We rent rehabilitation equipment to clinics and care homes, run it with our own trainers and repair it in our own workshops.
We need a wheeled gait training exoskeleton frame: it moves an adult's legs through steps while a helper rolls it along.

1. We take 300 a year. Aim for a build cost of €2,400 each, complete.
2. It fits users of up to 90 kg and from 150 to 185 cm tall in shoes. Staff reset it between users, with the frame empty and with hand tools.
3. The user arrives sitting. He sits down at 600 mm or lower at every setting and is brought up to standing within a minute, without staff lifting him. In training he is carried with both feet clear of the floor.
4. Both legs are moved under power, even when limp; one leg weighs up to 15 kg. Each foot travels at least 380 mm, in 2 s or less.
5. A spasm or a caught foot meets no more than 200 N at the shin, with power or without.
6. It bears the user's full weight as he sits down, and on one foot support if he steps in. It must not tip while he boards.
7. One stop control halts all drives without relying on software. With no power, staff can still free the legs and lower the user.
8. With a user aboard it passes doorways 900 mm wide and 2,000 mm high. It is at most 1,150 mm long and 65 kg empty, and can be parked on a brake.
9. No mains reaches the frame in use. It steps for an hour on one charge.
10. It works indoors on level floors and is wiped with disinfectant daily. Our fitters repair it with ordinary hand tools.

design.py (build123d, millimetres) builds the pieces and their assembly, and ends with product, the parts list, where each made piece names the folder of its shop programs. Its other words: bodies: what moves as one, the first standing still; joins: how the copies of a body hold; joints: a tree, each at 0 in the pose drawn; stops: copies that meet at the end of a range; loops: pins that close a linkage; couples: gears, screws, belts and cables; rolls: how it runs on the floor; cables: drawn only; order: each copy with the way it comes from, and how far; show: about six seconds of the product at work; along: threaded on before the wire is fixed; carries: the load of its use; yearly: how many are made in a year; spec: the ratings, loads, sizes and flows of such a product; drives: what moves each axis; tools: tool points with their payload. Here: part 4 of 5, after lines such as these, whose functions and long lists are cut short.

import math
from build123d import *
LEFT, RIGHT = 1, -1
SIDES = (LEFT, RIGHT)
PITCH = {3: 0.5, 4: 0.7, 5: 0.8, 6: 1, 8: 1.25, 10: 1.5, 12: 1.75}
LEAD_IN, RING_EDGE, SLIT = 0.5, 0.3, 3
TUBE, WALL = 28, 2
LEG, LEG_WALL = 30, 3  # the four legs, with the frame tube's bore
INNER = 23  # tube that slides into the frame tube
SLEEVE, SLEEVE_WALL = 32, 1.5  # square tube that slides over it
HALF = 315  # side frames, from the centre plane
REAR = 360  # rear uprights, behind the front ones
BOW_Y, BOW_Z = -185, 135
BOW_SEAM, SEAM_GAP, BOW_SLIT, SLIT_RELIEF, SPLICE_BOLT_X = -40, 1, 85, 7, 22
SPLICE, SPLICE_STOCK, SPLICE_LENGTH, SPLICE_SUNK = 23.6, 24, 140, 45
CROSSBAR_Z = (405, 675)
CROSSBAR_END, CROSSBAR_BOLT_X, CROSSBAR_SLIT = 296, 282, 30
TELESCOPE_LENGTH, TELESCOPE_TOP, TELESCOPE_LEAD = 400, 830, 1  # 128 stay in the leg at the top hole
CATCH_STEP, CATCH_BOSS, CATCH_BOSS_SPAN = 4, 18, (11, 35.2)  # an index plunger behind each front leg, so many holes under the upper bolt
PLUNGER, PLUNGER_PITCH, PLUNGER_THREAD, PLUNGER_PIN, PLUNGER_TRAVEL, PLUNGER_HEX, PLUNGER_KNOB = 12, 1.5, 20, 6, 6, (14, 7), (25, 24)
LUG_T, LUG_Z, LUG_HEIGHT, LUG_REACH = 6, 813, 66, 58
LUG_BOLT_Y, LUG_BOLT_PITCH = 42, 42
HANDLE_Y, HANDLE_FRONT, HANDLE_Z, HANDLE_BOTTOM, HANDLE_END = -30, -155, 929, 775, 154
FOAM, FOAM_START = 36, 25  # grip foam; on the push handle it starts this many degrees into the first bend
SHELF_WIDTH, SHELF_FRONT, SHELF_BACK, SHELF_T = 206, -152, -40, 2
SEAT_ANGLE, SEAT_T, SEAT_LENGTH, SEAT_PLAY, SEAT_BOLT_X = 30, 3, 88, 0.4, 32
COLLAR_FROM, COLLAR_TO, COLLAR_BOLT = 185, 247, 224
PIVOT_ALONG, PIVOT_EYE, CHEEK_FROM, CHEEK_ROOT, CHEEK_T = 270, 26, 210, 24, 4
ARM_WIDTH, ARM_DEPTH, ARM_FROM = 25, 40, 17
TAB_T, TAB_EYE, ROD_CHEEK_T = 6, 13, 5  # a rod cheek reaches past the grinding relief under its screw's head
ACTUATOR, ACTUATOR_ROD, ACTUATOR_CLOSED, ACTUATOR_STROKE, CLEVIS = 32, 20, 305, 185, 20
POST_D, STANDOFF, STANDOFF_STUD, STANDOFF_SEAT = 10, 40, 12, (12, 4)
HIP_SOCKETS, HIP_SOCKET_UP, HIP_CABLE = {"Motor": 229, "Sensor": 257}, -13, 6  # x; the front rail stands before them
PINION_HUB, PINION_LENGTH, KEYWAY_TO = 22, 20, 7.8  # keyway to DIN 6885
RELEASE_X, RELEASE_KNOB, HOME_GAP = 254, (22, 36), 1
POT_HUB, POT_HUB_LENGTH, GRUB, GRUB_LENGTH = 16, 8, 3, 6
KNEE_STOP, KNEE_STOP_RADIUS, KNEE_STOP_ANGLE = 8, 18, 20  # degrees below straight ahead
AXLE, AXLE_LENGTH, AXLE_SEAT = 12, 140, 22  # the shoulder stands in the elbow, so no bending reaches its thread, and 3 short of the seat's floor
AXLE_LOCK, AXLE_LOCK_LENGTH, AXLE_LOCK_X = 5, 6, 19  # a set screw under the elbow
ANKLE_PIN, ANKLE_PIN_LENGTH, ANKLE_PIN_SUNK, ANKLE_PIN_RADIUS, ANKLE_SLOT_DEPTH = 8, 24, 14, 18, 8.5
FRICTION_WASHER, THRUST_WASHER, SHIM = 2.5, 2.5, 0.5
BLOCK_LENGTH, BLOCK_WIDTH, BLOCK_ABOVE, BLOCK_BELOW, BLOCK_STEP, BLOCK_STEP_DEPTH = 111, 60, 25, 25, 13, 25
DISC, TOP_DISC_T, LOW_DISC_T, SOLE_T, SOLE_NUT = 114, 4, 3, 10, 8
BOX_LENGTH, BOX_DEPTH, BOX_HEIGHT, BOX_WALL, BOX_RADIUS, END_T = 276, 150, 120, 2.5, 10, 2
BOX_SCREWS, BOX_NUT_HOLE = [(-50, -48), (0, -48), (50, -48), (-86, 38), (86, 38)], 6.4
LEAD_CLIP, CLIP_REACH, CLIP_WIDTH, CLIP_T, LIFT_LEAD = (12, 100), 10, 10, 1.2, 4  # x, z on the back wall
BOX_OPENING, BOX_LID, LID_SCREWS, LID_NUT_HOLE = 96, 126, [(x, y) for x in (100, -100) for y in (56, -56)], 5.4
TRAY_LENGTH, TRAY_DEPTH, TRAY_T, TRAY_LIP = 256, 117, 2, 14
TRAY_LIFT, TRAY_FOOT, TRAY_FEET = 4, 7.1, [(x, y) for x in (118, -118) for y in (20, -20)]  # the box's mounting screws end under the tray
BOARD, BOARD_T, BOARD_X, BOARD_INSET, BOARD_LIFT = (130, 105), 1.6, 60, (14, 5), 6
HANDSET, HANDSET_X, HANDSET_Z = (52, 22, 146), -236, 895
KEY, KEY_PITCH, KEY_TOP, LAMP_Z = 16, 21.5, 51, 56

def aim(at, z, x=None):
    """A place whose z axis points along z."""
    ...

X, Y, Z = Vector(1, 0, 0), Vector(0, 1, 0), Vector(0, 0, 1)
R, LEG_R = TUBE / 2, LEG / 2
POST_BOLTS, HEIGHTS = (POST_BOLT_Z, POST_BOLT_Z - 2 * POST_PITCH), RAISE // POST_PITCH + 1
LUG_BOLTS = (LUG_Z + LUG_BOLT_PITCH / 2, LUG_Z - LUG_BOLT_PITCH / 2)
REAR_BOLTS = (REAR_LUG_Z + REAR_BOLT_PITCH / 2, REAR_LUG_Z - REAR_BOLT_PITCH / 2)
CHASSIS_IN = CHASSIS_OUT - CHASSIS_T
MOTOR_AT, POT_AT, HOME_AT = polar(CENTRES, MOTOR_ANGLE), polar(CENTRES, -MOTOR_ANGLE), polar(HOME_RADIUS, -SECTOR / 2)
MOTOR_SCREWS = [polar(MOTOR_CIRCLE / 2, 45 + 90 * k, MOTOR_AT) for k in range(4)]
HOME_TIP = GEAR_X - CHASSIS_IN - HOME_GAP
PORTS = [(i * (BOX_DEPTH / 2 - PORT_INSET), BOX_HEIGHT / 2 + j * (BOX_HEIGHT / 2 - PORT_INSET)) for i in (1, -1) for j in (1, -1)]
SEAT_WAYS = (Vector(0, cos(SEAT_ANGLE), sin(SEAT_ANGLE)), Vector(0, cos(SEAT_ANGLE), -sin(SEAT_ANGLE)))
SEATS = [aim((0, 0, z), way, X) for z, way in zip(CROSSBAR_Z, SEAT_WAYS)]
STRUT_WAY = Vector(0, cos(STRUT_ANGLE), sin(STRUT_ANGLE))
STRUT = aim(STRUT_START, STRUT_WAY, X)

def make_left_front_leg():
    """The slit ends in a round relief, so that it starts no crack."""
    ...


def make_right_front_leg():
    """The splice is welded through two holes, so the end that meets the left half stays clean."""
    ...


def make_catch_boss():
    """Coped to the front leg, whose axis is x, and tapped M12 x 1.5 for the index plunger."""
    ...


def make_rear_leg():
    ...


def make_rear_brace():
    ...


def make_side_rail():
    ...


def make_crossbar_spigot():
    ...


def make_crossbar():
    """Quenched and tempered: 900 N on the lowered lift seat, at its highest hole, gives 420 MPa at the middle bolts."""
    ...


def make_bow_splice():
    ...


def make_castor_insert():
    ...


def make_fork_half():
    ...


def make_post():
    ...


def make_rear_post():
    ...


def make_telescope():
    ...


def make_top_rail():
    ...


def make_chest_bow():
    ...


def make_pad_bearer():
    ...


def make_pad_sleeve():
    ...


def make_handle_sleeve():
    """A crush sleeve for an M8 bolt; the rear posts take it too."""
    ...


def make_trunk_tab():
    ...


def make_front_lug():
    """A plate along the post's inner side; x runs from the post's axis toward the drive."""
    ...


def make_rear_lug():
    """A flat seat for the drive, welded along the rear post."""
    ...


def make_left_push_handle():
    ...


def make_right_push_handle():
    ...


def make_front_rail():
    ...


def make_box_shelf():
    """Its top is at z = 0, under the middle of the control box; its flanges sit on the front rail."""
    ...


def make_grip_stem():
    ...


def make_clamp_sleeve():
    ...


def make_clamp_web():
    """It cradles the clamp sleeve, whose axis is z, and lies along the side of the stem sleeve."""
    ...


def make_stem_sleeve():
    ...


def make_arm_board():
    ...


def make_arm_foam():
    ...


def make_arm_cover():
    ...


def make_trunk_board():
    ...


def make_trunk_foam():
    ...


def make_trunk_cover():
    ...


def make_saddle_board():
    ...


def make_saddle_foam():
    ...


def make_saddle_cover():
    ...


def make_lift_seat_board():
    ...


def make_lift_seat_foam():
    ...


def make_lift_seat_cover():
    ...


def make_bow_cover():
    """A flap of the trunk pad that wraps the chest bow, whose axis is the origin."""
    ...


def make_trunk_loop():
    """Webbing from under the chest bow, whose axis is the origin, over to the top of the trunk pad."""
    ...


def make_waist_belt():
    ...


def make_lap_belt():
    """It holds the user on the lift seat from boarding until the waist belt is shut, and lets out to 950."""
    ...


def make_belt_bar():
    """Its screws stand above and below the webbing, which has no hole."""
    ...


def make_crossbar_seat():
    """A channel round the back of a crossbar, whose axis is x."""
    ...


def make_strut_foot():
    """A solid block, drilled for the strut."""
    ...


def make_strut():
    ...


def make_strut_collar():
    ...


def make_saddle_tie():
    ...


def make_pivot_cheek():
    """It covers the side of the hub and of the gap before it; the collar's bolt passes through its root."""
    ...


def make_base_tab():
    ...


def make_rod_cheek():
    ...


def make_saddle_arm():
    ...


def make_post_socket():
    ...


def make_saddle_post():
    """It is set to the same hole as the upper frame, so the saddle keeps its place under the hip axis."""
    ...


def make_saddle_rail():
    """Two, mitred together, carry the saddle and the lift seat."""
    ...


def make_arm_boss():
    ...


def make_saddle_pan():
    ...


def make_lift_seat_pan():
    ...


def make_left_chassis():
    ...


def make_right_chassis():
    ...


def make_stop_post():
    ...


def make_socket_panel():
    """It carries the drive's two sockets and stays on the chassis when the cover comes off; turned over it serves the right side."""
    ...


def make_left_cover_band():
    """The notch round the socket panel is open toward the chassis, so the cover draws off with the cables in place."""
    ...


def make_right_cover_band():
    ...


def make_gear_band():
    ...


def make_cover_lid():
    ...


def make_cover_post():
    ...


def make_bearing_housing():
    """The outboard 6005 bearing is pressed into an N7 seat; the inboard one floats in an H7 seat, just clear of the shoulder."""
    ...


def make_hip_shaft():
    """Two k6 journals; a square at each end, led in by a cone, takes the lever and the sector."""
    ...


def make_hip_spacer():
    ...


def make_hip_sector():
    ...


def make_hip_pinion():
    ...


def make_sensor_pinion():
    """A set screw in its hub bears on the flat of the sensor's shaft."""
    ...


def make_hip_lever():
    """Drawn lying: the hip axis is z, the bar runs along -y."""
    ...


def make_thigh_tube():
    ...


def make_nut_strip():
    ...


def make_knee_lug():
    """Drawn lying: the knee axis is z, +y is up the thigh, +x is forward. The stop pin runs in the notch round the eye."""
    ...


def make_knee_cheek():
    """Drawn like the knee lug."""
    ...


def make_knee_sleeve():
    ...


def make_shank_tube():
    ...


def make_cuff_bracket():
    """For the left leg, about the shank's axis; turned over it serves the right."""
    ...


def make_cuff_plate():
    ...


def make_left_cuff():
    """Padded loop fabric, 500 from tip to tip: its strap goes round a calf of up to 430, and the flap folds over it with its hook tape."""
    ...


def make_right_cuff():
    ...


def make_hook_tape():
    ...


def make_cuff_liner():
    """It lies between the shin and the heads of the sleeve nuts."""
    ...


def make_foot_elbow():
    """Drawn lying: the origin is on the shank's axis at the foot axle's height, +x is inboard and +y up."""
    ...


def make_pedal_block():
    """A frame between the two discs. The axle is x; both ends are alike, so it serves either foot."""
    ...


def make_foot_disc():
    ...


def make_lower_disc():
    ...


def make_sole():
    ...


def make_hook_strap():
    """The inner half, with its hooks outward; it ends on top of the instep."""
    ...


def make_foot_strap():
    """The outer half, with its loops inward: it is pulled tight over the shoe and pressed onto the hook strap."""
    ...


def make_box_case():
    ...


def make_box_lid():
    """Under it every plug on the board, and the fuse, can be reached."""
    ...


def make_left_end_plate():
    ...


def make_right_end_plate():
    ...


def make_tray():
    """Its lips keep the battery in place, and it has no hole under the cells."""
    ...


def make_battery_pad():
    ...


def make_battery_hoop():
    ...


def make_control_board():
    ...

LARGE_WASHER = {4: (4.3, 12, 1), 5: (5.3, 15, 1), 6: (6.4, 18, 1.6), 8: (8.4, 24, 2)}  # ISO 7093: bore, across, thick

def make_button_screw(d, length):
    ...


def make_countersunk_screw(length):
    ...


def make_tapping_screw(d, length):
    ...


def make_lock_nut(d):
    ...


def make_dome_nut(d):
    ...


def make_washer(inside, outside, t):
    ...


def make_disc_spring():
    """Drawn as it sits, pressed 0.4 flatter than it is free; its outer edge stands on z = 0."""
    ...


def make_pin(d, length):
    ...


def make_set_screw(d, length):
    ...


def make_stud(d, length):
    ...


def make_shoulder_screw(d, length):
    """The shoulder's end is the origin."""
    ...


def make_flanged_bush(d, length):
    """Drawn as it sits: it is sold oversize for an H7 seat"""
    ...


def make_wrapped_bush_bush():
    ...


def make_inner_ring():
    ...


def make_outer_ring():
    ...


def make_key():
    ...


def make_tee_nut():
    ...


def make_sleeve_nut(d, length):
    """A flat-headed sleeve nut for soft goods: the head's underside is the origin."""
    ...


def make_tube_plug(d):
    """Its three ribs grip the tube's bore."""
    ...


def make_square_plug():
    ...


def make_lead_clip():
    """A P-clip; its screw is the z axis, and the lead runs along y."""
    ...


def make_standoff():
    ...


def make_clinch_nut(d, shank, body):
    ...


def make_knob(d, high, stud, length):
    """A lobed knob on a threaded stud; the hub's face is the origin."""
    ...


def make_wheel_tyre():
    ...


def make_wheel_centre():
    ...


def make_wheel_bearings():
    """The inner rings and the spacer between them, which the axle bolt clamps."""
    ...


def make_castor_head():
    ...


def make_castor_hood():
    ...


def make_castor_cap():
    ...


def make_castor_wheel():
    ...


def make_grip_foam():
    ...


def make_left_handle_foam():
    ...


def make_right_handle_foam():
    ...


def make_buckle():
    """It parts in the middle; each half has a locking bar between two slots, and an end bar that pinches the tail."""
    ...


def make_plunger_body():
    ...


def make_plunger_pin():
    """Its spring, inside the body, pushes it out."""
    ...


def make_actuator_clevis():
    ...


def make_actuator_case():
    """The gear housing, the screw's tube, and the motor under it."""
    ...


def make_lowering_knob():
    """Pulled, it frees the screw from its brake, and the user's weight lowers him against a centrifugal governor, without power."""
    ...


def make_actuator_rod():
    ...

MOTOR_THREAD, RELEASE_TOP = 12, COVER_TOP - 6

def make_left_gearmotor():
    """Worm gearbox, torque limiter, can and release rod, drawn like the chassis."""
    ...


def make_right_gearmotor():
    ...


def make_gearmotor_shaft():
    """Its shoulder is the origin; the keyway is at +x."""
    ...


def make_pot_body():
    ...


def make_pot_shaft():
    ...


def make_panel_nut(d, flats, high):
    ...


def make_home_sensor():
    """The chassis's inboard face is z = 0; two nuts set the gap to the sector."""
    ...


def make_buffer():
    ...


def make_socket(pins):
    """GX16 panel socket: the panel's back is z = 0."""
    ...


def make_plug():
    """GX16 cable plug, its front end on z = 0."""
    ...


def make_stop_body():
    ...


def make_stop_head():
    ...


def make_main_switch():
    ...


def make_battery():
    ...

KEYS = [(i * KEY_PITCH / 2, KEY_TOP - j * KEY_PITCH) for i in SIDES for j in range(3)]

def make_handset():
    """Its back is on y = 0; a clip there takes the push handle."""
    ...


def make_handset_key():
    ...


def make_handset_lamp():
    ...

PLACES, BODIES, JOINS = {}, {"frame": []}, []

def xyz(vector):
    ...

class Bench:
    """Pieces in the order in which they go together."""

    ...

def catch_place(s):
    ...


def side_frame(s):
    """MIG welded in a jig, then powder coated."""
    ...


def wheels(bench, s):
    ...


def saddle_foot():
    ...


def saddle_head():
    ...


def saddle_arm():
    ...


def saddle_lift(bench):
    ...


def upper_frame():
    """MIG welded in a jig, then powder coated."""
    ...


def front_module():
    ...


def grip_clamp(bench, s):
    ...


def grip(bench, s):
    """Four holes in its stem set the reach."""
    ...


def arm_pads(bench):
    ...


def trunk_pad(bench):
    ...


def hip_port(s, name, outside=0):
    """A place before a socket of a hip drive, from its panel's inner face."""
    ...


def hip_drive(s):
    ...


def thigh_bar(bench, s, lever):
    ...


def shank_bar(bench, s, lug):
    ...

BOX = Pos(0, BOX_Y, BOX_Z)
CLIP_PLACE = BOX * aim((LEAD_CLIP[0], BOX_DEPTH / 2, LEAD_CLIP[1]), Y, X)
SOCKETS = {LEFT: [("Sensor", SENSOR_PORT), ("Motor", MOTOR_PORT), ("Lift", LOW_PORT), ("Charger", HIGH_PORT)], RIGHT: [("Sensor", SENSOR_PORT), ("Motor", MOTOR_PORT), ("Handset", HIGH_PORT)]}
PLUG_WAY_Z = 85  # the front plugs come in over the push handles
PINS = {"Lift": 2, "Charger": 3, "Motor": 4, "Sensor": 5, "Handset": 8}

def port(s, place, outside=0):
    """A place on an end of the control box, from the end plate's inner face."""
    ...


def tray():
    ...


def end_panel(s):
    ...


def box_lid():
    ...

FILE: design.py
def control_box(bench):
    """The tray is screwed to the case's floor, both end panels go on, their leads are plugged into the board from above, and the lid comes last."""
    case = Bench("control box")
    shell = case.put("Box case", BOX)
    for x, y in LID_SCREWS:
        case.put("Lid nut", BOX * aim((x, y, BOX_HEIGHT - BOX_WALL), -Z), travel=5, press=[shell])
    case.put("Lid nut", CLIP_PLACE * aim((0, 0, -BOX_WALL), -Z), travel=5, press=[shell])
    for x, y in BOX_SCREWS:
        case.put("Clinch nut", BOX * Pos(x, y, BOX_WALL), travel=5, press=[shell])
    case.take(tray(), X, BOX_LENGTH)
    for x, y in TRAY_FEET:
        case.put("Screw M4x8", BOX * aim((x, y, 0), -Z), travel=12)
    for s in SIDES:
        case.take(end_panel(s), s * X, 30)
        for place in PORTS:
            case.put("End screw", port(s, place, END_T), travel=15)
    case.take(box_lid(), Z, 45)
    for x, y in LID_SCREWS:
        case.put("Screw M4x8", BOX * Pos(x, y, BOX_HEIGHT + END_T), travel=12)
    case.put("Lead clip", CLIP_PLACE, travel=10)
    case.put("Screw M4x8", CLIP_PLACE * Pos(0, 0, 2 * CLIP_T), travel=12)
    bench.take(case, -Y, 200)
    for x, y in BOX_SCREWS:
        bench.put("Screw M5x8", BOX * aim((x, y, -SHELF_T), -Z), travel=12)
    for s in SIDES:
        for name, place in SOCKETS[s]:
            if name != "Charger":
                bench.put(f"{name} plug", port(s, place, 1), travel=15)
                if place[0] < 0:
                    bench.instead(path=[[s * 15, 0, 0], [0, 0, PLUG_WAY_Z - place[1]], [0, -200, 0]])


HANDSET_PLACE = Pos(HANDSET_X, HANDLE_FRONT - FOAM / 2, HANDSET_Z)


def machine():
    """Castor stems, foot axles, dome nuts and the screws in the drives go in with medium thread lock; the bolts and screws that set a height or a length go in dry."""
    bench = Bench("machine")
    bench.take(saddle_foot(), Z, 0)
    bench.take(saddle_head(), STRUT_WAY, 70)
    bench.bolt("Screw M6x60", "Lock nut M6", STRUT * aim((SLEEVE / 2 + CHEEK_T, 0, COLLAR_BOLT), X), SLEEVE + 2 * CHEEK_T)
    for s, z, seat, way in zip(SIDES, CROSSBAR_Z, SEATS, SEAT_WAYS):
        bench.put("Crossbar", aim((-s * CROSSBAR_END, 0, z), s * X, Y), -way, 30)
        for k in SIDES:
            bench.bolt("Bolt M8x40", "Dome nut M8", seat * aim((k * SEAT_BOLT_X, 0, -R), -Z, X), TUBE + SEAT_T)
    for s in SIDES:
        bench.take(side_frame(s), s * X, SPLICE_LENGTH)
    for s in SIDES:
        bench.bolt("Bolt M8x40", "Dome nut M8", Pos(s * SPLICE_BOLT_X, BOW_Y, BOW_Z + LEG_R), LEG)
        for z in CROSSBAR_Z:
            bench.bolt("Bolt M8x35", "Dome nut M8", Pos(s * CROSSBAR_BOLT_X, 0, z + R), TUBE)
        wheels(bench, s)
    bench.take(upper_frame(), Z, TELESCOPE_LENGTH)
    for s in SIDES:
        catch = catch_place(s) * Pos(0, 0, CATCH_BOSS_SPAN[1])  # the plungers snap into every hole, and carry the upper frame while its bolts are out
        bench.unit([("Plunger body", catch, "frame"), ("Plunger pin", catch, "frame")], Y, 30)
        for y in (0, REAR):
            for z in POST_BOLTS:
                bench.bolt("Bolt M8x40", "Dome nut M8", aim((s * HALF, y - LEG_R, z), -Y), LEG)
    arm_pads(bench)
    for s in SIDES:
        drive, lever = hip_drive(s)
        lug = thigh_bar(drive, s, lever)
        bench.take(drive, -s * X, 50)
        for bolt, x, y, heights in (("Bolt M8x30", HALF - R, LUG_BOLT_Y, LUG_BOLTS), ("Bolt M8x55", HALF + R, REAR, REAR_BOLTS)):
            for z in heights:
                bench.bolt(bolt, "Lock nut M8", aim((s * x, y, z), s * X), x - CHASSIS_IN)
        for name in HIP_SOCKETS:
            bench.put(f"{name} plug", hip_port(s, name, 1), travel=15)
        shank_bar(bench, s, lug)
    saddle_lift(bench)
    trunk_pad(bench)
    front = front_module()
    bench.take(front, -Y, 60)
    for s in SIDES:
        for z in LUG_BOLTS:
            bench.bolt("Bolt M8x40", "Dome nut M8", aim((s * (HALF + R), HANDLE_Y, z), s * X), TUBE + LUG_T)
        grip_clamp(bench, s)
        grip(bench, s)
    control_box(bench)
    keys = [("Handset key", HANDSET_PLACE * aim((x, -HANDSET[1], z), -Y, X), "frame") for x, z in KEYS]
    lamp = ("Handset lamp", HANDSET_PLACE * aim((0, -HANDSET[1], LAMP_Z), -Y), "frame")
    handset = bench.unit([("Handset", HANDSET_PLACE, "frame"), lamp] + keys, Z, 60)[0]
    JOINS.append([handset, front.foam, "clamp"])  # its clip springs over the foam and comes off by hand
    return bench.steps


ORDER = machine()

if __name__ == "__main__":
    left_front_leg = make_left_front_leg()
    right_front_leg = make_right_front_leg()
    catch_boss = make_catch_boss()
    rear_leg = make_rear_leg()
    rear_brace = make_rear_brace()
    side_rail = make_side_rail()
    crossbar_spigot = make_crossbar_spigot()
    fork_half = make_fork_half()
    castor_insert = make_castor_insert()
    crossbar = make_crossbar()
    bow_splice = make_bow_splice()
    post = make_post()
    rear_post = make_rear_post()
    telescope = make_telescope()
    top_rail = make_top_rail()
    chest_bow = make_chest_bow()
    pad_bearer = make_pad_bearer()
    pad_sleeve = make_pad_sleeve()
    handle_sleeve = make_handle_sleeve()
    trunk_tab = make_trunk_tab()
    front_lug = make_front_lug()
    rear_lug = make_rear_lug()
    left_push_handle = make_left_push_handle()
    right_push_handle = make_right_push_handle()
    front_rail = make_front_rail()
    box_shelf = make_box_shelf()
    grip_stem = make_grip_stem()
    clamp_sleeve = make_clamp_sleeve()
    clamp_web = make_clamp_web()
    stem_sleeve = make_stem_sleeve()
    arm_board = make_arm_board()
    arm_foam = make_arm_foam()
    arm_cover = make_arm_cover()
    trunk_board = make_trunk_board()
    trunk_foam = make_trunk_foam()
    trunk_cover = make_trunk_cover()
    bow_cover = make_bow_cover()
    trunk_loop = make_trunk_loop()
    waist_belt = make_waist_belt()
    lap_belt = make_lap_belt()
    belt_bar = make_belt_bar()
    saddle_board = make_saddle_board()
    saddle_foam = make_saddle_foam()
    saddle_cover = make_saddle_cover()
    lift_seat_board = make_lift_seat_board()
    lift_seat_foam = make_lift_seat_foam()
    lift_seat_cover = make_lift_seat_cover()
    crossbar_seat = make_crossbar_seat()
    strut_foot = make_strut_foot()
    strut = make_strut()
    base_tab = make_base_tab()
    strut_collar = make_strut_collar()
    saddle_tie = make_saddle_tie()
    pivot_cheek = make_pivot_cheek()
    saddle_arm = make_saddle_arm()
    arm_boss = make_arm_boss()
    rod_cheek = make_rod_cheek()
    post_socket = make_post_socket()
    saddle_post = make_saddle_post()
    saddle_rail = make_saddle_rail()
    saddle_pan = make_saddle_pan()
    lift_seat_pan = make_lift_seat_pan()
    left_chassis = make_left_chassis()
    right_chassis = make_right_chassis()
    stop_post = make_stop_post()
    socket_panel = make_socket_panel()
    left_cover_band = make_left_cover_band()
    right_cover_band = make_right_cover_band()
    gear_band = make_gear_band()
    cover_lid = make_cover_lid()
    cover_post = make_cover_post()
    bearing_housing = make_bearing_housing()
    hip_shaft = make_hip_shaft()
    hip_spacer = make_hip_spacer()
    hip_sector = make_hip_sector()
    hip_pinion = make_hip_pinion()
    sensor_pinion = make_sensor_pinion()
    hip_lever = make_hip_lever()
    thigh_tube = make_thigh_tube()
    nut_strip = make_nut_strip()
    knee_lug = make_knee_lug()
    knee_cheek = make_knee_cheek()
    knee_sleeve = make_knee_sleeve()
    shank_tube = make_shank_tube()
    cuff_bracket = make_cuff_bracket()
    cuff_plate = make_cuff_plate()
    left_cuff = make_left_cuff()
    right_cuff = make_right_cuff()
    hook_tape = make_hook_tape()
    cuff_liner = make_cuff_liner()
    foot_elbow = make_foot_elbow()
    pedal_block = make_pedal_block()
    foot_disc = make_foot_disc()
    lower_disc = make_lower_disc()
    sole = make_sole()
    foot_strap = make_foot_strap()
    hook_strap = make_hook_strap()
    box_case = make_box_case()
    box_lid = make_box_lid()
    left_end_plate = make_left_end_plate()
    right_end_plate = make_right_end_plate()
    tray_piece = make_tray()
    battery_pad = make_battery_pad()
    battery_hoop = make_battery_hoop()
    control_board = make_control_board()
    bolt_m8x20 = make_button_screw(8, 20)
    bolt_m8x30 = make_button_screw(8, 30)
    bolt_m8x35 = make_button_screw(8, 35)
    bolt_m8x40 = make_button_screw(8, 40)
    bolt_m8x45 = make_button_screw(8, 45)
    bolt_m8x55 = make_button_screw(8, 55)
    wheel_axle = make_button_screw(10, 70)
    screw_m3x6 = make_button_screw(3, 6)
    screw_m4x8 = make_button_screw(4, 8)
    screw_m4x10 = make_button_screw(4, 10)
    screw_m4x12 = make_button_screw(4, 12)
    screw_m5x8 = make_button_screw(5, 8)
    screw_m5x10 = make_button_screw(5, 10)
    screw_m5x12 = make_button_screw(5, 12)
    screw_m5x16 = make_button_screw(5, 16)
    screw_m6x12 = make_button_screw(6, 12)
    screw_m6x16 = make_button_screw(6, 16)
    screw_m6x20 = make_button_screw(6, 20)
    screw_m6x30 = make_button_screw(6, 30)
    screw_m6x35 = make_button_screw(6, 35)
    screw_m6x45 = make_button_screw(6, 45)
    screw_m6x60 = make_button_screw(6, 60)
    disc_screw = make_countersunk_screw(65)
    set_screw = make_set_screw(GRUB, GRUB_LENGTH)
    axle_set_screw = make_set_screw(AXLE_LOCK, AXLE_LOCK_LENGTH)
    end_screw = make_tapping_screw(4.2, 13)
    dome_nut_m6 = make_dome_nut(6)
    dome_nut_m8 = make_dome_nut(8)
    dome_nut_m10 = make_dome_nut(10)
    lock_nut_m4 = make_lock_nut(4)
    lock_nut_m5 = make_lock_nut(5)
    lock_nut_m6 = make_lock_nut(6)
    lock_nut_m8 = make_lock_nut(8)
    washer_m4 = make_washer(*LARGE_WASHER[4])
    washer_m5 = make_washer(*LARGE_WASHER[5])
    washer_m6 = make_washer(*LARGE_WASHER[6])
    washer_m8 = make_washer(*LARGE_WASHER[8])
    thrust_washer = make_washer(13, 24, THRUST_WASHER)
    friction_washer = make_washer(12.2, 24, FRICTION_WASHER)
    disc_spring = make_disc_spring()
    shim = make_washer(12.1, 18, SHIM)
    knee_stop_pin = make_pin(KNEE_STOP, 40)
    ankle_stop_pin = make_pin(ANKLE_PIN, ANKLE_PIN_LENGTH)
    knee_screw = make_shoulder_screw(10, 40)
    knee_nut = make_lock_nut(8)
    pivot_screw = make_shoulder_screw(10, 40)
    clevis_screw = make_shoulder_screw(10, CLEVIS)
    rod_screw = make_shoulder_screw(10, ARM_WIDTH + 2 * ROD_CHEEK_T)
    foot_axle = make_shoulder_screw(AXLE, AXLE_LENGTH)
    bush_10 = make_flanged_bush(10, 10)
    bush_12 = make_wrapped_bush_bush()
    bearing_inner_ring = make_inner_ring()
    bearing_outer_ring = make_outer_ring()
    key = make_key()
    tee_nut = make_tee_nut()
    sleeve_nut_m4 = make_sleeve_nut(4, SOLE_NUT)
    sleeve_nut_m5 = make_sleeve_nut(5, 5)
    disc_spacer = make_washer(5.3, 10, BLOCK_ABOVE + BLOCK_BELOW)
    plug_28 = make_tube_plug(TUBE)
    plug_23 = make_tube_plug(INNER)
    square_plug = make_square_plug()
    standoff = make_standoff()
    clinch_nut = make_clinch_nut(5, BOX_NUT_HOLE, 8.7)
    lid_nut = make_clinch_nut(4, LID_NUT_HOLE, 7.9)
    board_standoff = make_washer(3, 4.2, BOARD_LIFT)
    tray_foot = make_washer(4, TRAY_FOOT, TRAY_LIFT + TRAY_T)
    hoop_stud = make_stud(4, 10)
    lead_clip = make_lead_clip()
    cuff_knob = make_knob(25, 16, 5, 10)
    release_knob = make_knob(*RELEASE_KNOB, 6, 10)
    wheel_tyre = make_wheel_tyre()
    wheel_centre = make_wheel_centre()
    wheel_bearings = make_wheel_bearings()
    castor_head = make_castor_head()
    castor_hood = make_castor_hood()
    castor_cap = make_castor_cap()
    castor_wheel = make_castor_wheel()
    grip_foam = make_grip_foam()
    left_handle_foam = make_left_handle_foam()
    right_handle_foam = make_right_handle_foam()
    belt_buckle = make_buckle()
    plunger_body = make_plunger_body()
    plunger_pin = make_plunger_pin()
    actuator_case = make_actuator_case()
    actuator_clevis = make_actuator_clevis()
    lowering_knob = make_lowering_knob()
    actuator_rod = make_actuator_rod()
    left_gearmotor = make_left_gearmotor()
    right_gearmotor = make_right_gearmotor()
    gearmotor_shaft = make_gearmotor_shaft()
    angle_sensor = make_pot_body()
    angle_sensor_shaft = make_pot_shaft()
    angle_sensor_nut = make_panel_nut(7, 10, 2)
    home_sensor = make_home_sensor()
    home_sensor_nut = make_panel_nut(8, 13, 4)
    buffer = make_buffer()
    motor_socket = make_socket(PINS["Motor"])
    sensor_socket = make_socket(PINS["Sensor"])
    lift_socket = make_socket(PINS["Lift"])
    charger_socket = make_socket(PINS["Charger"])
    handset_socket = make_socket(PINS["Handset"])
    motor_plug = make_plug()
    sensor_plug = make_plug()
    lift_plug = make_plug()
    handset_plug = make_plug()
    socket_nut = make_panel_nut(16, 19, 2.5)
    stop_button_body = make_stop_body()
    stop_button_head = make_stop_head()
    stop_button_nut = make_panel_nut(16, 19, 4)
    main_switch = make_main_switch()
    battery = make_battery()
    handset = make_handset()
    handset_key = make_handset_key()
    handset_lamp = make_handset_lamp()
    assembly = Compound(children=[
        *[place * left_front_leg for place in PLACES["Left front leg"]],  # Left front leg
        *[place * right_front_leg for place in PLACES["Right front leg"]],  # Right front leg
        *[place * catch_boss for place in PLACES["Catch boss"]],  # Catch boss
        *[place * rear_leg for place in PLACES["Rear leg"]],  # Rear leg
        *[place * rear_brace for place in PLACES["Rear brace"]],  # Rear brace
        *[place * side_rail for place in PLACES["Side rail"]],  # Side rail
        *[place * crossbar_spigot for place in PLACES["Crossbar spigot"]],  # Crossbar spigot
        *[place * fork_half for place in PLACES["Fork half"]],  # Fork half
        *[place * castor_insert for place in PLACES["Castor insert"]],  # Castor insert
        *[place * crossbar for place in PLACES["Crossbar"]],  # Crossbar
        *[place * bow_splice for place in PLACES["Bow splice"]],  # Bow splice
        *[place * post for place in PLACES["Post"]],  # Post
        *[place * rear_post for place in PLACES["Rear post"]],  # Rear post
        *[place * telescope for place in PLACES["Telescope"]],  # Telescope
        *[place * top_rail for place in PLACES["Top rail"]],  # Top rail
        *[place * chest_bow for place in PLACES["Chest bow"]],  # Chest bow
        *[place * pad_bearer for place in PLACES["Pad bearer"]],  # Pad bearer
        *[place * pad_sleeve for place in PLACES["Pad sleeve"]],  # Pad sleeve
        *[place * handle_sleeve for place in PLACES["Handle sleeve"]],  # Handle sleeve
        *[place * trunk_tab for place in PLACES["Trunk tab"]],  # Trunk tab
        *[place * front_lug for place in PLACES["Front lug"]],  # Front lug
        *[place * rear_lug for place in PLACES["Rear lug"]],  # Rear lug
        *[place * left_push_handle for place in PLACES["Left push handle"]],  # Left push handle
        *[place * right_push_handle for place in PLACES["Right push handle"]],  # Right push handle
        *[place * front_rail for place in PLACES["Front rail"]],  # Front rail
        *[place * box_shelf for place in PLACES["Box shelf"]],  # Box shelf
        *[place * grip_stem for place in PLACES["Grip stem"]],  # Grip stem
        *[place * clamp_sleeve for place in PLACES["Clamp sleeve"]],  # Clamp sleeve
        *[place * clamp_web for place in PLACES["Clamp web"]],  # Clamp web
        *[place * stem_sleeve for place in PLACES["Stem sleeve"]],  # Stem sleeve
        *[place * arm_board for place in PLACES["Arm board"]],  # Arm board
        *[place * arm_foam for place in PLACES["Arm foam"]],  # Arm foam
        *[place * arm_cover for place in PLACES["Arm cover"]],  # Arm cover
        *[place * trunk_board for place in PLACES["Trunk board"]],  # Trunk board
        *[place * trunk_foam for place in PLACES["Trunk foam"]],  # Trunk foam
        *[place * trunk_cover for place in PLACES["Trunk cover"]],  # Trunk cover
        *[place * bow_cover for place in PLACES["Bow cover"]],  # Bow cover
        *[place * trunk_loop for place in PLACES["Trunk loop"]],  # Trunk loop
        *[place * waist_belt for place in PLACES["Waist belt"]],  # Waist belt
        *[place * lap_belt for place in PLACES["Lap belt"]],  # Lap belt
        *[place * belt_bar for place in PLACES["Belt bar"]],  # Belt bar
        *[place * saddle_board for place in PLACES["Saddle board"]],  # Saddle board
        *[place * saddle_foam for place in PLACES["Saddle foam"]],  # Saddle foam
        *[place * saddle_cover for place in PLACES["Saddle cover"]],  # Saddle cover
        *[place * lift_seat_board for place in PLACES["Lift seat board"]],  # Lift seat board
        *[place * lift_seat_foam for place in PLACES["Lift seat foam"]],  # Lift seat foam
        *[place * lift_seat_cover for place in PLACES["Lift seat cover"]],  # Lift seat cover
        *[place * crossbar_seat for place in PLACES["Crossbar seat"]],  # Crossbar seat
        *[place * strut_foot for place in PLACES["Strut foot"]],  # Strut foot
        *[place * strut for place in PLACES["Strut"]],  # Strut
        *[place * base_tab for place in PLACES["Base tab"]],  # Base tab
        *[place * strut_collar for place in PLACES["Strut collar"]],  # Strut collar
        *[place * saddle_tie for place in PLACES["Saddle tie"]],  # Saddle tie
        *[place * pivot_cheek for place in PLACES["Pivot cheek"]],  # Pivot cheek
        *[place * saddle_arm for place in PLACES["Saddle arm"]],  # Saddle arm
        *[place * arm_boss for place in PLACES["Arm boss"]],  # Arm boss
        *[place * rod_cheek for place in PLACES["Rod cheek"]],  # Rod cheek
        *[place * post_socket for place in PLACES["Post socket"]],  # Post socket
        *[place * saddle_post for place in PLACES["Saddle post"]],  # Saddle post
        *[place * saddle_rail for place in PLACES["Saddle rail"]],  # Saddle rail
        *[place * saddle_pan for place in PLACES["Saddle pan"]],  # Saddle pan
        *[place * lift_seat_pan for place in PLACES["Lift seat pan"]],  # Lift seat pan
        *[place * left_chassis for place in PLACES["Left chassis"]],  # Left chassis
        *[place * right_chassis for place in PLACES["Right chassis"]],  # Right chassis
        *[place * stop_post for place in PLACES["Stop post"]],  # Stop post
        *[place * socket_panel for place in PLACES["Socket panel"]],  # Socket panel
        *[place * left_cover_band for place in PLACES["Left cover band"]],  # Left cover band
        *[place * right_cover_band for place in PLACES["Right cover band"]],  # Right cover band
        *[place * gear_band for place in PLACES["Gear band"]],  # Gear band
        *[place * cover_lid for place in PLACES["Cover lid"]],  # Cover lid
        *[place * cover_post for place in PLACES["Cover post"]],  # Cover post
        *[place * bearing_housing for place in PLACES["Bearing housing"]],  # Bearing housing
        *[place * hip_shaft for place in PLACES["Hip shaft"]],  # Hip shaft
        *[place * hip_spacer for place in PLACES["Hip spacer"]],  # Hip spacer
        *[place * hip_sector for place in PLACES["Hip sector"]],  # Hip sector
        *[place * hip_pinion for place in PLACES["Hip pinion"]],  # Hip pinion
        *[place * sensor_pinion for place in PLACES["Sensor pinion"]],  # Sensor pinion
        *[place * hip_lever for place in PLACES["Hip lever"]],  # Hip lever
        *[place * thigh_tube for place in PLACES["Thigh tube"]],  # Thigh tube
        *[place * nut_strip for place in PLACES["Nut strip"]],  # Nut strip
        *[place * knee_lug for place in PLACES["Knee lug"]],  # Knee lug
        *[place * knee_cheek for place in PLACES["Knee cheek"]],  # Knee cheek
        *[place * knee_sleeve for place in PLACES["Knee sleeve"]],  # Knee sleeve
        *[place * shank_tube for place in PLACES["Shank tube"]],  # Shank tube
        *[place * cuff_bracket for place in PLACES["Cuff bracket"]],  # Cuff bracket
        *[place * cuff_plate for place in PLACES["Cuff plate"]],  # Cuff plate
        *[place * left_cuff for place in PLACES["Left cuff"]],  # Left cuff
        *[place * right_cuff for place in PLACES["Right cuff"]],  # Right cuff
        *[place * hook_tape for place in PLACES["Hook tape"]],  # Hook tape
        *[place * cuff_liner for place in PLACES["Cuff liner"]],  # Cuff liner
        *[place * foot_elbow for place in PLACES["Foot elbow"]],  # Foot elbow
        *[place * pedal_block for place in PLACES["Pedal block"]],  # Pedal block
        *[place * foot_disc for place in PLACES["Foot disc"]],  # Foot disc
        *[place * lower_disc for place in PLACES["Lower disc"]],  # Lower disc
        *[place * sole for place in PLACES["Sole"]],  # Sole
        *[place * foot_strap for place in PLACES["Foot strap"]],  # Foot strap
        *[place * hook_strap for place in PLACES["Hook strap"]],  # Hook strap
        *[place * box_case for place in PLACES["Box case"]],  # Box case
        *[place * box_lid for place in PLACES["Box lid"]],  # Box lid
        *[place * left_end_plate for place in PLACES["Left end plate"]],  # Left end plate
        *[place * right_end_plate for place in PLACES["Right end plate"]],  # Right end plate
        *[place * tray_piece for place in PLACES["Tray"]],  # Tray
        *[place * battery_pad for place in PLACES["Battery pad"]],  # Battery pad
        *[place * battery_hoop for place in PLACES["Battery hoop"]],  # Battery hoop
        *[place * control_board for place in PLACES["Control board"]],  # Control board
        *[place * bolt_m8x20 for place in PLACES["Bolt M8x20"]],  # Bolt M8x20
        *[place * bolt_m8x30 for place in PLACES["Bolt M8x30"]],  # Bolt M8x30
        *[place * bolt_m8x35 for place in PLACES["Bolt M8x35"]],  # Bolt M8x35
        *[place * bolt_m8x40 for place in PLACES["Bolt M8x40"]],  # Bolt M8x40
        *[place * bolt_m8x45 for place in PLACES["Bolt M8x45"]],  # Bolt M8x45
        *[place * bolt_m8x55 for place in PLACES["Bolt M8x55"]],  # Bolt M8x55
        *[place * wheel_axle for place in PLACES["Wheel axle"]],  # Wheel axle
        *[place * screw_m3x6 for place in PLACES["Screw M3x6"]],  # Screw M3x6
        *[place * screw_m4x8 for place in PLACES["Screw M4x8"]],  # Screw M4x8
        *[place * screw_m4x10 for place in PLACES["Screw M4x10"]],  # Screw M4x10
        *[place * screw_m4x12 for place in PLACES["Screw M4x12"]],  # Screw M4x12
        *[place * screw_m5x8 for place in PLACES["Screw M5x8"]],  # Screw M5x8
        *[place * screw_m5x10 for place in PLACES["Screw M5x10"]],  # Screw M5x10
        *[place * screw_m5x12 for place in PLACES["Screw M5x12"]],  # Screw M5x12
        *[place * screw_m5x16 for place in PLACES["Screw M5x16"]],  # Screw M5x16
        *[place * screw_m6x12 for place in PLACES["Screw M6x12"]],  # Screw M6x12
        *[place * screw_m6x16 for place in PLACES["Screw M6x16"]],  # Screw M6x16
        *[place * screw_m6x20 for place in PLACES["Screw M6x20"]],  # Screw M6x20
        *[place * screw_m6x30 for place in PLACES["Screw M6x30"]],  # Screw M6x30
        *[place * screw_m6x35 for place in PLACES["Screw M6x35"]],  # Screw M6x35
        *[place * screw_m6x45 for place in PLACES["Screw M6x45"]],  # Screw M6x45
        *[place * screw_m6x60 for place in PLACES["Screw M6x60"]],  # Screw M6x60
        *[place * disc_screw for place in PLACES["Disc screw"]],  # Disc screw
        *[place * set_screw for place in PLACES["Set screw"]],  # Set screw
        *[place * axle_set_screw for place in PLACES["Axle set screw"]],  # Axle set screw
        *[place * end_screw for place in PLACES["End screw"]],  # End screw
        *[place * dome_nut_m6 for place in PLACES["Dome nut M6"]],  # Dome nut M6
        *[place * dome_nut_m8 for place in PLACES["Dome nut M8"]],  # Dome nut M8
        *[place * dome_nut_m10 for place in PLACES["Dome nut M10"]],  # Dome nut M10
        *[place * lock_nut_m4 for place in PLACES["Lock nut M4"]],  # Lock nut M4
        *[place * lock_nut_m5 for place in PLACES["Lock nut M5"]],  # Lock nut M5
        *[place * lock_nut_m6 for place in PLACES["Lock nut M6"]],  # Lock nut M6
        *[place * lock_nut_m8 for place in PLACES["Lock nut M8"]],  # Lock nut M8
        *[place * washer_m4 for place in PLACES["Washer M4"]],  # Washer M4
        *[place * washer_m5 for place in PLACES["Washer M5"]],  # Washer M5
        *[place * washer_m6 for place in PLACES["Washer M6"]],  # Washer M6
        *[place * washer_m8 for place in PLACES["Washer M8"]],  # Washer M8
        *[place * thrust_washer for place in PLACES["Thrust washer"]],  # Thrust washer
        *[place * friction_washer for place in PLACES["Friction washer"]],  # Friction washer
        *[place * disc_spring for place in PLACES["Disc spring"]],  # Disc spring
        *[place * shim for place in PLACES["Shim"]],  # Shim
        *[place * knee_stop_pin for place in PLACES["Knee stop pin"]],  # Knee stop pin
        *[place * ankle_stop_pin for place in PLACES["Ankle stop pin"]],  # Ankle stop pin
        *[place * knee_screw for place in PLACES["Knee screw"]],  # Knee screw
        *[place * knee_nut for place in PLACES["Knee nut"]],  # Knee nut
        *[place * pivot_screw for place in PLACES["Pivot screw"]],  # Pivot screw
        *[place * clevis_screw for place in PLACES["Clevis screw"]],  # Clevis screw
        *[place * rod_screw for place in PLACES["Rod screw"]],  # Rod screw
        *[place * foot_axle for place in PLACES["Foot axle"]],  # Foot axle
        *[place * bush_10 for place in PLACES["Bush 10"]],  # Bush 10
        *[place * bush_12 for place in PLACES["Bush 12"]],  # Bush 12
        *[place * bearing_inner_ring for place in PLACES["Bearing inner ring"]],  # Bearing inner ring
        *[place * bearing_outer_ring for place in PLACES["Bearing outer ring"]],  # Bearing outer ring
        *[place * key for place in PLACES["Key"]],  # Key
        *[place * tee_nut for place in PLACES["Tee nut"]],  # Tee nut
        *[place * sleeve_nut_m4 for place in PLACES["Sleeve nut M4"]],  # Sleeve nut M4
        *[place * sleeve_nut_m5 for place in PLACES["Sleeve nut M5"]],  # Sleeve nut M5
        *[place * disc_spacer for place in PLACES["Disc spacer"]],  # Disc spacer
        *[place * plug_28 for place in PLACES["Plug 28"]],  # Plug 28
        *[place * plug_23 for place in PLACES["Plug 23"]],  # Plug 23
        *[place * square_plug for place in PLACES["Square plug"]],  # Square plug
        *[place * standoff for place in PLACES["Standoff"]],  # Standoff
        *[place * clinch_nut for place in PLACES["Clinch nut"]],  # Clinch nut
        *[place * lid_nut for place in PLACES["Lid nut"]],  # Lid nut
        *[place * board_standoff for place in PLACES["Board standoff"]],  # Board standoff
        *[place * tray_foot for place in PLACES["Tray foot"]],  # Tray foot
        *[place * hoop_stud for place in PLACES["Hoop stud"]],  # Hoop stud
        *[place * lead_clip for place in PLACES["Lead clip"]],  # Lead clip
        *[place * cuff_knob for place in PLACES["Cuff knob"]],  # Cuff knob
        *[place * release_knob for place in PLACES["Release knob"]],  # Release knob
        *[place * wheel_tyre for place in PLACES["Wheel tyre"]],  # Wheel tyre
        *[place * wheel_centre for place in PLACES["Wheel centre"]],  # Wheel centre
        *[place * wheel_bearings for place in PLACES["Wheel bearings"]],  # Wheel bearings
        *[place * castor_head for place in PLACES["Castor head"]],  # Castor head
        *[place * castor_hood for place in PLACES["Castor hood"]],  # Castor hood
        *[place * castor_cap for place in PLACES["Castor cap"]],  # Castor cap
        *[place * castor_wheel for place in PLACES["Castor wheel"]],  # Castor wheel
        *[place * grip_foam for place in PLACES["Grip foam"]],  # Grip foam
        *[place * left_handle_foam for place in PLACES["Left handle foam"]],  # Left handle foam
        *[place * right_handle_foam for place in PLACES["Right handle foam"]],  # Right handle foam
        *[place * belt_buckle for place in PLACES["Belt buckle"]],  # Belt buckle
        *[place * plunger_body for place in PLACES["Plunger body"]],  # Plunger body
        *[place * plunger_pin for place in PLACES["Plunger pin"]],  # Plunger pin
        *[place * actuator_case for place in PLACES["Actuator case"]],  # Actuator case
        *[place * actuator_clevis for place in PLACES["Actuator clevis"]],  # Actuator clevis
        *[place * lowering_knob for place in PLACES["Lowering knob"]],  # Lowering knob
        *[place * actuator_rod for place in PLACES["Actuator rod"]],  # Actuator rod
        *[place * left_gearmotor for place in PLACES["Left gearmotor"]],  # Left gearmotor
        *[place * right_gearmotor for place in PLACES["Right gearmotor"]],  # Right gearmotor
        *[place * gearmotor_shaft for place in PLACES["Gearmotor shaft"]],  # Gearmotor shaft
        *[place * angle_sensor for place in PLACES["Angle sensor"]],  # Angle sensor
        *[place * angle_sensor_shaft for place in PLACES["Angle sensor shaft"]],  # Angle sensor shaft
        *[place * angle_sensor_nut for place in PLACES["Angle sensor nut"]],  # Angle sensor nut
        *[place * home_sensor for place in PLACES["Home sensor"]],  # Home sensor
        *[place * home_sensor_nut for place in PLACES["Home sensor nut"]],  # Home sensor nut
        *[place * buffer for place in PLACES["Buffer"]],  # Buffer
        *[place * motor_socket for place in PLACES["Motor socket"]],  # Motor socket
        *[place * sensor_socket for place in PLACES["Sensor socket"]],  # Sensor socket
        *[place * lift_socket for place in PLACES["Lift socket"]],  # Lift socket
        *[place * charger_socket for place in PLACES["Charger socket"]],  # Charger socket
        *[place * handset_socket for place in PLACES["Handset socket"]],  # Handset socket
        *[place * motor_plug for place in PLACES["Motor plug"]],  # Motor plug

        *[place * sensor_plug for place in PLACES["Sensor plug"]],  # Sensor plug
        *[place * lift_plug for place in PLACES["Lift plug"]],  # Lift plug
        *[place * handset_plug for place in PLACES["Handset plug"]],  # Handset plug
        *[place * socket_nut for place in PLACES["Socket nut"]],  # Socket nut
        *[place * stop_button_body for place in PLACES["Stop button body"]],  # Stop button body
        *[place * stop_button_head for place in PLACES["Stop button head"]],  # Stop button head
        *[place * stop_button_nut for place in PLACES["Stop button nut"]],  # Stop button nut
        *[place * main_switch for place in PLACES["Main switch"]],  # Main switch
        *[place * battery for place in PLACES["Battery"]],  # Battery
        *[place * handset for place in PLACES["Handset"]],  # Handset
        *[place * handset_key for place in PLACES["Handset key"]],  # Handset key
        *[place * handset_lamp for place in PLACES["Handset lamp"]],  # Handset lamp
    ])


# ================================================================ what each piece is
STEEL, ALLOY, SHEET_ALLOY = "mild steel S235", "aluminium 6061-T6", "aluminium 5052-H32"
WHITE, BLACK, WHITE_PLASTIC, BLACK_PLASTIC, ZINC, BRIGHT = "#eef1f8 paint", "#141416 paint", "#eef1f8 plastic", "#141416 plastic", "zinc steel", "chrome"
ZINC_FLAKE = "zinc flake steel"  # ISO 10683: screws of class 12.9 are not electroplated


def made(material, finish, *names):
    return {name: {"folder": name.lower().replace(" ", "_"), "material": material, "finish": finish} for name in names}


def sold(what, material, finish, grams, *threads):
    """A bought piece; a thread is (male, diameter, from, to) or, if it is fine, with its pitch after these."""
    entry = {"bought": what, "material": material, "finish": finish, "grams": grams}
    if threads:
        entry["threads"] = [{"male": t[0], "d": t[1], "pitch": t[4] if len(t) > 4 else PITCH[t[1]], "from": xyz(t[2]), "to": xyz(t[3])} for t in threads]
    return entry


def male(d, start, end, *pitch):
    return (True, d, (0, 0, start), (0, 0, end), *pitch)


def female(d, start, end, *pitch):
    return (False, d, (0, 0, start), (0, 0, end), *pitch)


def gearmotor_threads(s):
    release = (s * (RELEASE_X - CHASSIS_IN), -MOTOR_AT[0])
    return [(False, 6, (0, -u, v), (-s * MOTOR_THREAD, -u, v)) for u, v in MOTOR_SCREWS] + [(False, 6, (*release, RELEASE_TOP), (*release, RELEASE_TOP - 12))]


GEARMOTOR = "worm gear motor 24 V 60 W, 100:1, 8 N m at 30 rpm, self-locking, with friction torque limiter set to 9 N m and hand release, shaft 12"
LIFT_UNIT = "patient lift linear actuator 24 V 3 A, 3500 N, holds 5000 N, stroke 185, self-locking, with safety nut, limit switches and mechanical emergency lowering"
PLUNGER_UNIT = "index plunger M12 x 1.5, hardened pin 6, travel 6, spring loaded, 400 N across"
FRONT_WHEEL, CASTOR = "wheel 90 x 42, rubber on nylon, ball bearings, bore 10, 80 kg", "hooded swivel castor 75 x 32, M12 x 25, brake, 75 kg"
POT, STOP_UNIT = "rotary potentiometer 16 mm, 10k linear, 300 degrees, conductive plastic, D shaft 30, M7, locating tab", "emergency stop 16 mm, latching, 2 NC, 24 V 3 A"
HANDSET_UNIT = "handset, six keys, with clip and coiled cord, 5 V"
PIECES = {
    **made(STEEL, WHITE, "Rear brace", "Fork half", "Castor insert", "Bow splice", "Catch boss"),
    **made("structural steel S355", WHITE, "Left front leg", "Right front leg", "Rear leg", "Side rail", "Crossbar spigot", "Telescope", "Rear post"),
    **made("structural steel S355", WHITE, "Strut", "Saddle arm", "Post socket", "Saddle post", "Saddle rail"),
    **made("alloy steel 42CrMo4", WHITE, "Crossbar"),
    **made(STEEL, WHITE, "Post", "Top rail", "Chest bow", "Pad bearer", "Front lug", "Rear lug", "Left push handle", "Right push handle", "Front rail", "Box shelf", "Grip stem"),
    **made(STEEL, WHITE, "Trunk tab", "Pad sleeve", "Handle sleeve"),
    **made(STEEL, WHITE, "Crossbar seat", "Strut foot", "Base tab", "Strut collar", "Saddle tie", "Pivot cheek"),
    **made(STEEL, WHITE, "Arm boss", "Rod cheek", "Saddle pan", "Lift seat pan"),
    **made(STEEL, BLACK, "Clamp sleeve", "Clamp web", "Stem sleeve", "Belt bar", "Thigh tube", "Knee cheek", "Knee sleeve", "Shank tube", "Cuff bracket", "Cuff plate"),
    **made(STEEL, ZINC, "Stop post", "Hip spacer"),
    **made(STEEL, "blackened steel", "Nut strip"),
    **made("steel C45", "blackened steel", "Hip shaft", "Hip sector", "Hip pinion"),
    **made(ALLOY, "aluminium", "Bearing housing", "Cover post"),
    **made(ALLOY, "#141416 anodised", "Left chassis", "Right chassis", "Hip lever", "Knee lug", "Foot elbow", "Pedal block"),
    **made(SHEET_ALLOY, BLACK, "Left cover band", "Right cover band", "Gear band", "Cover lid", "Socket panel", "Foot disc", "Lower disc"),
    **made(SHEET_ALLOY, "aluminium", "Left end plate", "Right end plate", "Box lid", "Tray", "Battery hoop"),
    **made("aluminium 6063-T6", "aluminium", "Box case"),
    **made("acetal (POM)", BLACK_PLASTIC, "Sensor pinion"),
    **made("plywood", BLACK, "Arm board", "Trunk board", "Saddle board", "Lift seat board"),
    **made("foam", "grey foam", "Arm foam", "Trunk foam", "Saddle foam", "Lift seat foam", "Battery pad"),
    **made("foam", "black foam", "Cuff liner"),
    **made("fabric", "#141416 fabric", "Arm cover", "Trunk cover", "Saddle cover", "Lift seat cover", "Bow cover", "Trunk loop", "Waist belt", "Lap belt"),
    **made("fabric", "#141416 fabric", "Left cuff", "Right cuff", "Hook tape", "Foot strap", "Hook strap"),
    **made("rubber", "black rubber", "Sole"),
    **made("FR4", "green plastic", "Control board"),
    **{f"Bolt M8x{length}": {"bought": f"ISO7380 M8x{length}", "finish": BRIGHT} for length in (20, 30, 35, 40, 45, 55)},
    **{f"Screw {size}": {"bought": f"ISO7380 {size}", "finish": ZINC} for size in ("M3x6", "M4x10", "M4x12", "M5x8", "M5x10", "M5x12", "M5x16", "M6x12", "M6x16", "M6x20", "M6x60")},
    **{f"Screw {size}": {"bought": f"ISO7380 {size}", "finish": "blackened steel"} for size in ("M4x8", "M6x30", "M6x35", "M6x45")},
    **{f"Dome nut M{d}": {"bought": f"DIN1587 M{d}", "finish": "blackened steel" if d == 6 else BRIGHT} for d in (6, 8, 10)},
    **{f"Lock nut M{d}": {"bought": f"ISO10511 M{d}", "finish": ZINC} for d in (4, 5, 6, 8)},
    "Knee nut": {"bought": "ISO10511 M8", "finish": "blackened steel"},
    **{f"Washer M{d}": sold(f"large or penny washer ISO7093 M{d}, {across} x {t}, zinc steel", "mild steel", ZINC, round(across ** 2 * t / 185, 1)) for d, (_, across, t) in LARGE_WASHER.items()},
    "Wheel axle": {"bought": "ISO7380 M10x70", "finish": "blackened steel"},
    "Disc screw": {"bought": "ISO10642 M5x65", "finish": ZINC},
    "End screw": {"bought": "TAPPING 4.2x13"},
    "Thrust washer": {"bought": "ISO7089 M12"},
    "Friction washer": sold("friction washer 12.2 x 24 x 2.5, moulded brake lining", "phenolic laminate", "dark grey plastic", 1.6),
    "Disc spring": sold("disc spring 25 x 12.2 x 0.9 to DIN 2093 B, pressed from 1.6 to 1.2 high, 700 N", "spring steel 51CrV4", "bright steel", 2.6),
    "Shim": sold("hardened shim 12.1 x 18 x 0.5", "spring steel", "bright steel", 0.5),
    "Knee stop pin": sold("hardened dowel pin 8 m6 x 40, steel, ISO 8734", "hardened steel, 60 HRC", "ground steel", 15.8),
    "Ankle stop pin": sold("hardened dowel pin 8 m6 x 24, steel, ISO 8734", "hardened steel, 60 HRC", "ground steel", 9.4),
    "Set screw": {"bought": "ISO4026 M3x6"},
    "Axle set screw": {"bought": "ISO4026 M5x6"},
    "Bearing inner ring": {"bought": "BEARING 6005"},
    "Bearing outer ring": {"bought": "BEARING 6005"},
    "Clinch nut": {"bought": "CLINCH M5"},
    "Lid nut": {"bought": "CLINCH M4"},
    "Board standoff": {"bought": "STANDOFF M3x6"},
    "Tray foot": {"bought": "STANDOFF M4x6"},
    "Hoop stud": {"bought": "STUD M4x10"},
    "Knee screw": sold("shoulder screw 10 x 40, M8, ISO 7379, 12.9", "alloy steel", "blackened steel", 39, male(8, 0, -13)),
    "Pivot screw": sold("shoulder screw 10 x 40, M8, ISO 7379, 12.9, zinc flake, ground shoulder", "alloy steel", ZINC_FLAKE, 39, male(8, 0, -13)),
    "Clevis screw": sold("shoulder screw 10 x 20, M8, ISO 7379, 12.9", "alloy steel", "blackened steel", 27, male(8, 0, -13)),
    "Rod screw": sold("shoulder screw 10 x 35, M8, ISO 7379, 12.9, zinc flake, ground shoulder", "alloy steel", ZINC_FLAKE, 36, male(8, 0, -13)),
    "Foot axle": sold("shoulder screw 12 x 140, M10, 12.9, zinc flake, ground shoulder", "alloy steel", ZINC_FLAKE, 150, male(10, 0, -16)),
    "Bush 10": sold("flanged plain bush 10 x 12 x 10, flange 18, plastic", "filled pa6 with solid lubricant", "dark grey plastic", 0.7),
    "Bush 12": sold("wrapped composite bush 12 x 14 x 15", "mild steel strip with sintered bronze and PTFE lining", "tin-plated steel", 4.59),
    "Key": sold("parallel key DIN6885 A 4 x 4 x 16, steel C45", "steel C45", "steel", 1.9),
    "Tee nut": sold("tee nut M6 x 9, four prongs, steel", "mild steel", ZINC, 3.8, female(6, -7.7, 1.3)),
    "Sleeve nut M4": sold("sleeve nut M4 x 8, flat head 12, steel", "mild steel", "blackened steel", 1.7, female(4, -SOLE_NUT, 0.8)),
    "Sleeve nut M5": sold("sleeve nut M5 x 5, flat head 15, steel", "mild steel", "blackened steel", 1.7, female(5, -5, 0.8)),
    "Disc spacer": sold("aluminium spacer 5.3 x 10 x 50", "aluminium", BLACK, 6),
    "Plug 28": sold("tube end plug for round tube 28 x 2", "LDPE", BLACK_PLASTIC, 3),
    "Plug 23": sold("tube end plug for round tube 23 x 2", "LDPE", BLACK_PLASTIC, 2),
    "Square plug": sold("tube end plug for square tube 30 x 30 x 2", "LDPE", WHITE_PLASTIC, 4),
    "Lead clip": sold("nylon P-clip for a 4 mm cable, 10 wide, hole 4.5", "PA6", BLACK_PLASTIC, 0.6),
    "Standoff": sold("male-female hexagon standoff M4 x 40 + 12, 8 across flats, steel", "mild steel", ZINC, 17, male(4, 0, -STANDOFF_STUD), female(4, STANDOFF, STANDOFF - 10)),
    "Cuff knob": sold("star knob 25, M5x10 stud, DIN 6336", "PA6", BLACK_PLASTIC, 7, male(5, 0, -10)),
    "Release knob": sold("star knob 22 with a long hub, M6x10 stud", "PA6", BLACK_PLASTIC, 11, male(6, 0, -10)),
    "Wheel tyre": sold(FRONT_WHEEL, "rubber", "black rubber", 170),
    "Wheel centre": sold(FRONT_WHEEL, "PA6", BLACK_PLASTIC, 110),
    "Wheel bearings": sold(FRONT_WHEEL, "bearing steel", "steel", 50),
    "Castor head": sold(CASTOR, "mild steel", BRIGHT, 120, male(12, 0, 25)),
    "Castor hood": sold(CASTOR, "PA6", "#e4e6ec plastic", 170),
    "Castor cap": sold(CASTOR, "PA6", "#2a2a2e plastic", 2),
    "Castor wheel": sold(CASTOR, "rubber", "#2a2a2e rubber", 150),
    "Grip foam": sold("foam grip sleeve 23 x 36, 170 long", "foam", "black foam", 15),
    "Left handle foam": sold("foam grip sleeve 28 x 36, 275 long", "foam", "black foam", 16),
    "Right handle foam": sold("foam grip sleeve 28 x 36, 275 long", "foam", "black foam", 16),
    "Belt buckle": sold("quick-release belt buckle for 50 mm webbing, with a locking bar on each side, aluminium, 150 kg", "aluminium", BLACK, 80),
    "Plunger body": sold(PLUNGER_UNIT, "mild steel", ZINC, 16, male(PLUNGER, -1, -PLUNGER_THREAD, PLUNGER_PITCH)),
    "Plunger pin": sold(PLUNGER_UNIT, "hardened steel, with a PA6 knob", BLACK_PLASTIC, 16),
    "Actuator case": sold(LIFT_UNIT, "aluminium", "#dfe2e8 paint", 1100),
    "Actuator clevis": sold(LIFT_UNIT, "alloy steel", "blackened steel", 100),
    "Lowering knob": sold(LIFT_UNIT, "PA6", "#c0181e plastic", 3),
    "Actuator rod": sold(LIFT_UNIT, "stainless steel 304", "steel", 300),
    "Left gearmotor": sold(GEARMOTOR, "aluminium A380", "dark grey paint", 1800, *gearmotor_threads(LEFT)),
    "Right gearmotor": sold(GEARMOTOR, "aluminium A380", "dark grey paint", 1800, *gearmotor_threads(RIGHT)),
    "Gearmotor shaft": sold(GEARMOTOR, "steel C45", "steel", 70, female(5, PINION_LENGTH - LEAD_IN, PINION_LENGTH - 12)),
    "Angle sensor": sold(POT, "mild steel", ZINC, 6, male(7, 0, 8, 0.75)),
    "Angle sensor shaft": sold(POT, "aluminium", "aluminium", 2),
    "Angle sensor nut": sold("panel nut M7 x 0.75", "brass", BRIGHT, 1, female(7, 0, 2, 0.75)),
    "Home sensor": sold("inductive proximity sensor M8, 2 mm, NPN, 10 to 30 V", "brass", BRIGHT, 15, male(8, -18, HOME_TIP, 1)),
    "Home sensor nut": sold("panel nut M8 x 1", "brass", BRIGHT, 3, female(8, 0, 4, 1)),
    "Buffer": sold("rubber sleeve 18 x 22 x 16, 70 Shore A", "rubber", "black rubber", 2.4),
    **{f"{name} socket": sold(f"GX aviation connector, 16 mm panel socket, {pins} pins, 125 V, 5 A", "zinc", BRIGHT, 8, male(16, 0, 11.5, 1)) for name, pins in PINS.items()},
    **{f"{name} plug": sold(f"GX aviation plug GX16-{pins}, {pins} contacts, 7 mm cable, 200 V, 5 A", "zinc", BRIGHT, 14, female(16, 3.5, 10.5, 1)) for name, pins in PINS.items() if name != "Charger"},
    "Socket nut": sold("panel nut M16 x 1, 2.5 thick", "brass", BRIGHT, 2, female(16, 0, 2.5, 1)),
    "Stop button body": sold(STOP_UNIT, "PA6", BLACK_PLASTIC, 12, male(16, 0, -10, 1)),
    "Stop button head": sold(STOP_UNIT, "PC", "#c0181e plastic", 8),
    "Stop button nut": sold("panel nut M16 x 1, 4 thick", "PA6", BLACK_PLASTIC, 1, female(16, 0, 4, 1)),
    "Main switch": sold("round rocker switch, hole 20, on-off, 20 A 24 V", "PA6", BLACK_PLASTIC, 5),
    "Battery": sold("lithium-ion battery pack 7S3P 24 V 10 Ah, 20 A, with protection board and thermistor", "lithium-ion cells in shrink sleeve", "blue plastic", 1150),
    "Handset": sold(HANDSET_UNIT, "ABS", BLACK_PLASTIC, 120),
    "Handset key": sold(HANDSET_UNIT, "PET", "#3a3b40 plastic", 0.4),
    "Handset lamp": sold(HANDSET_UNIT, "PC", "#8a8f94 plastic", 0.01),
}
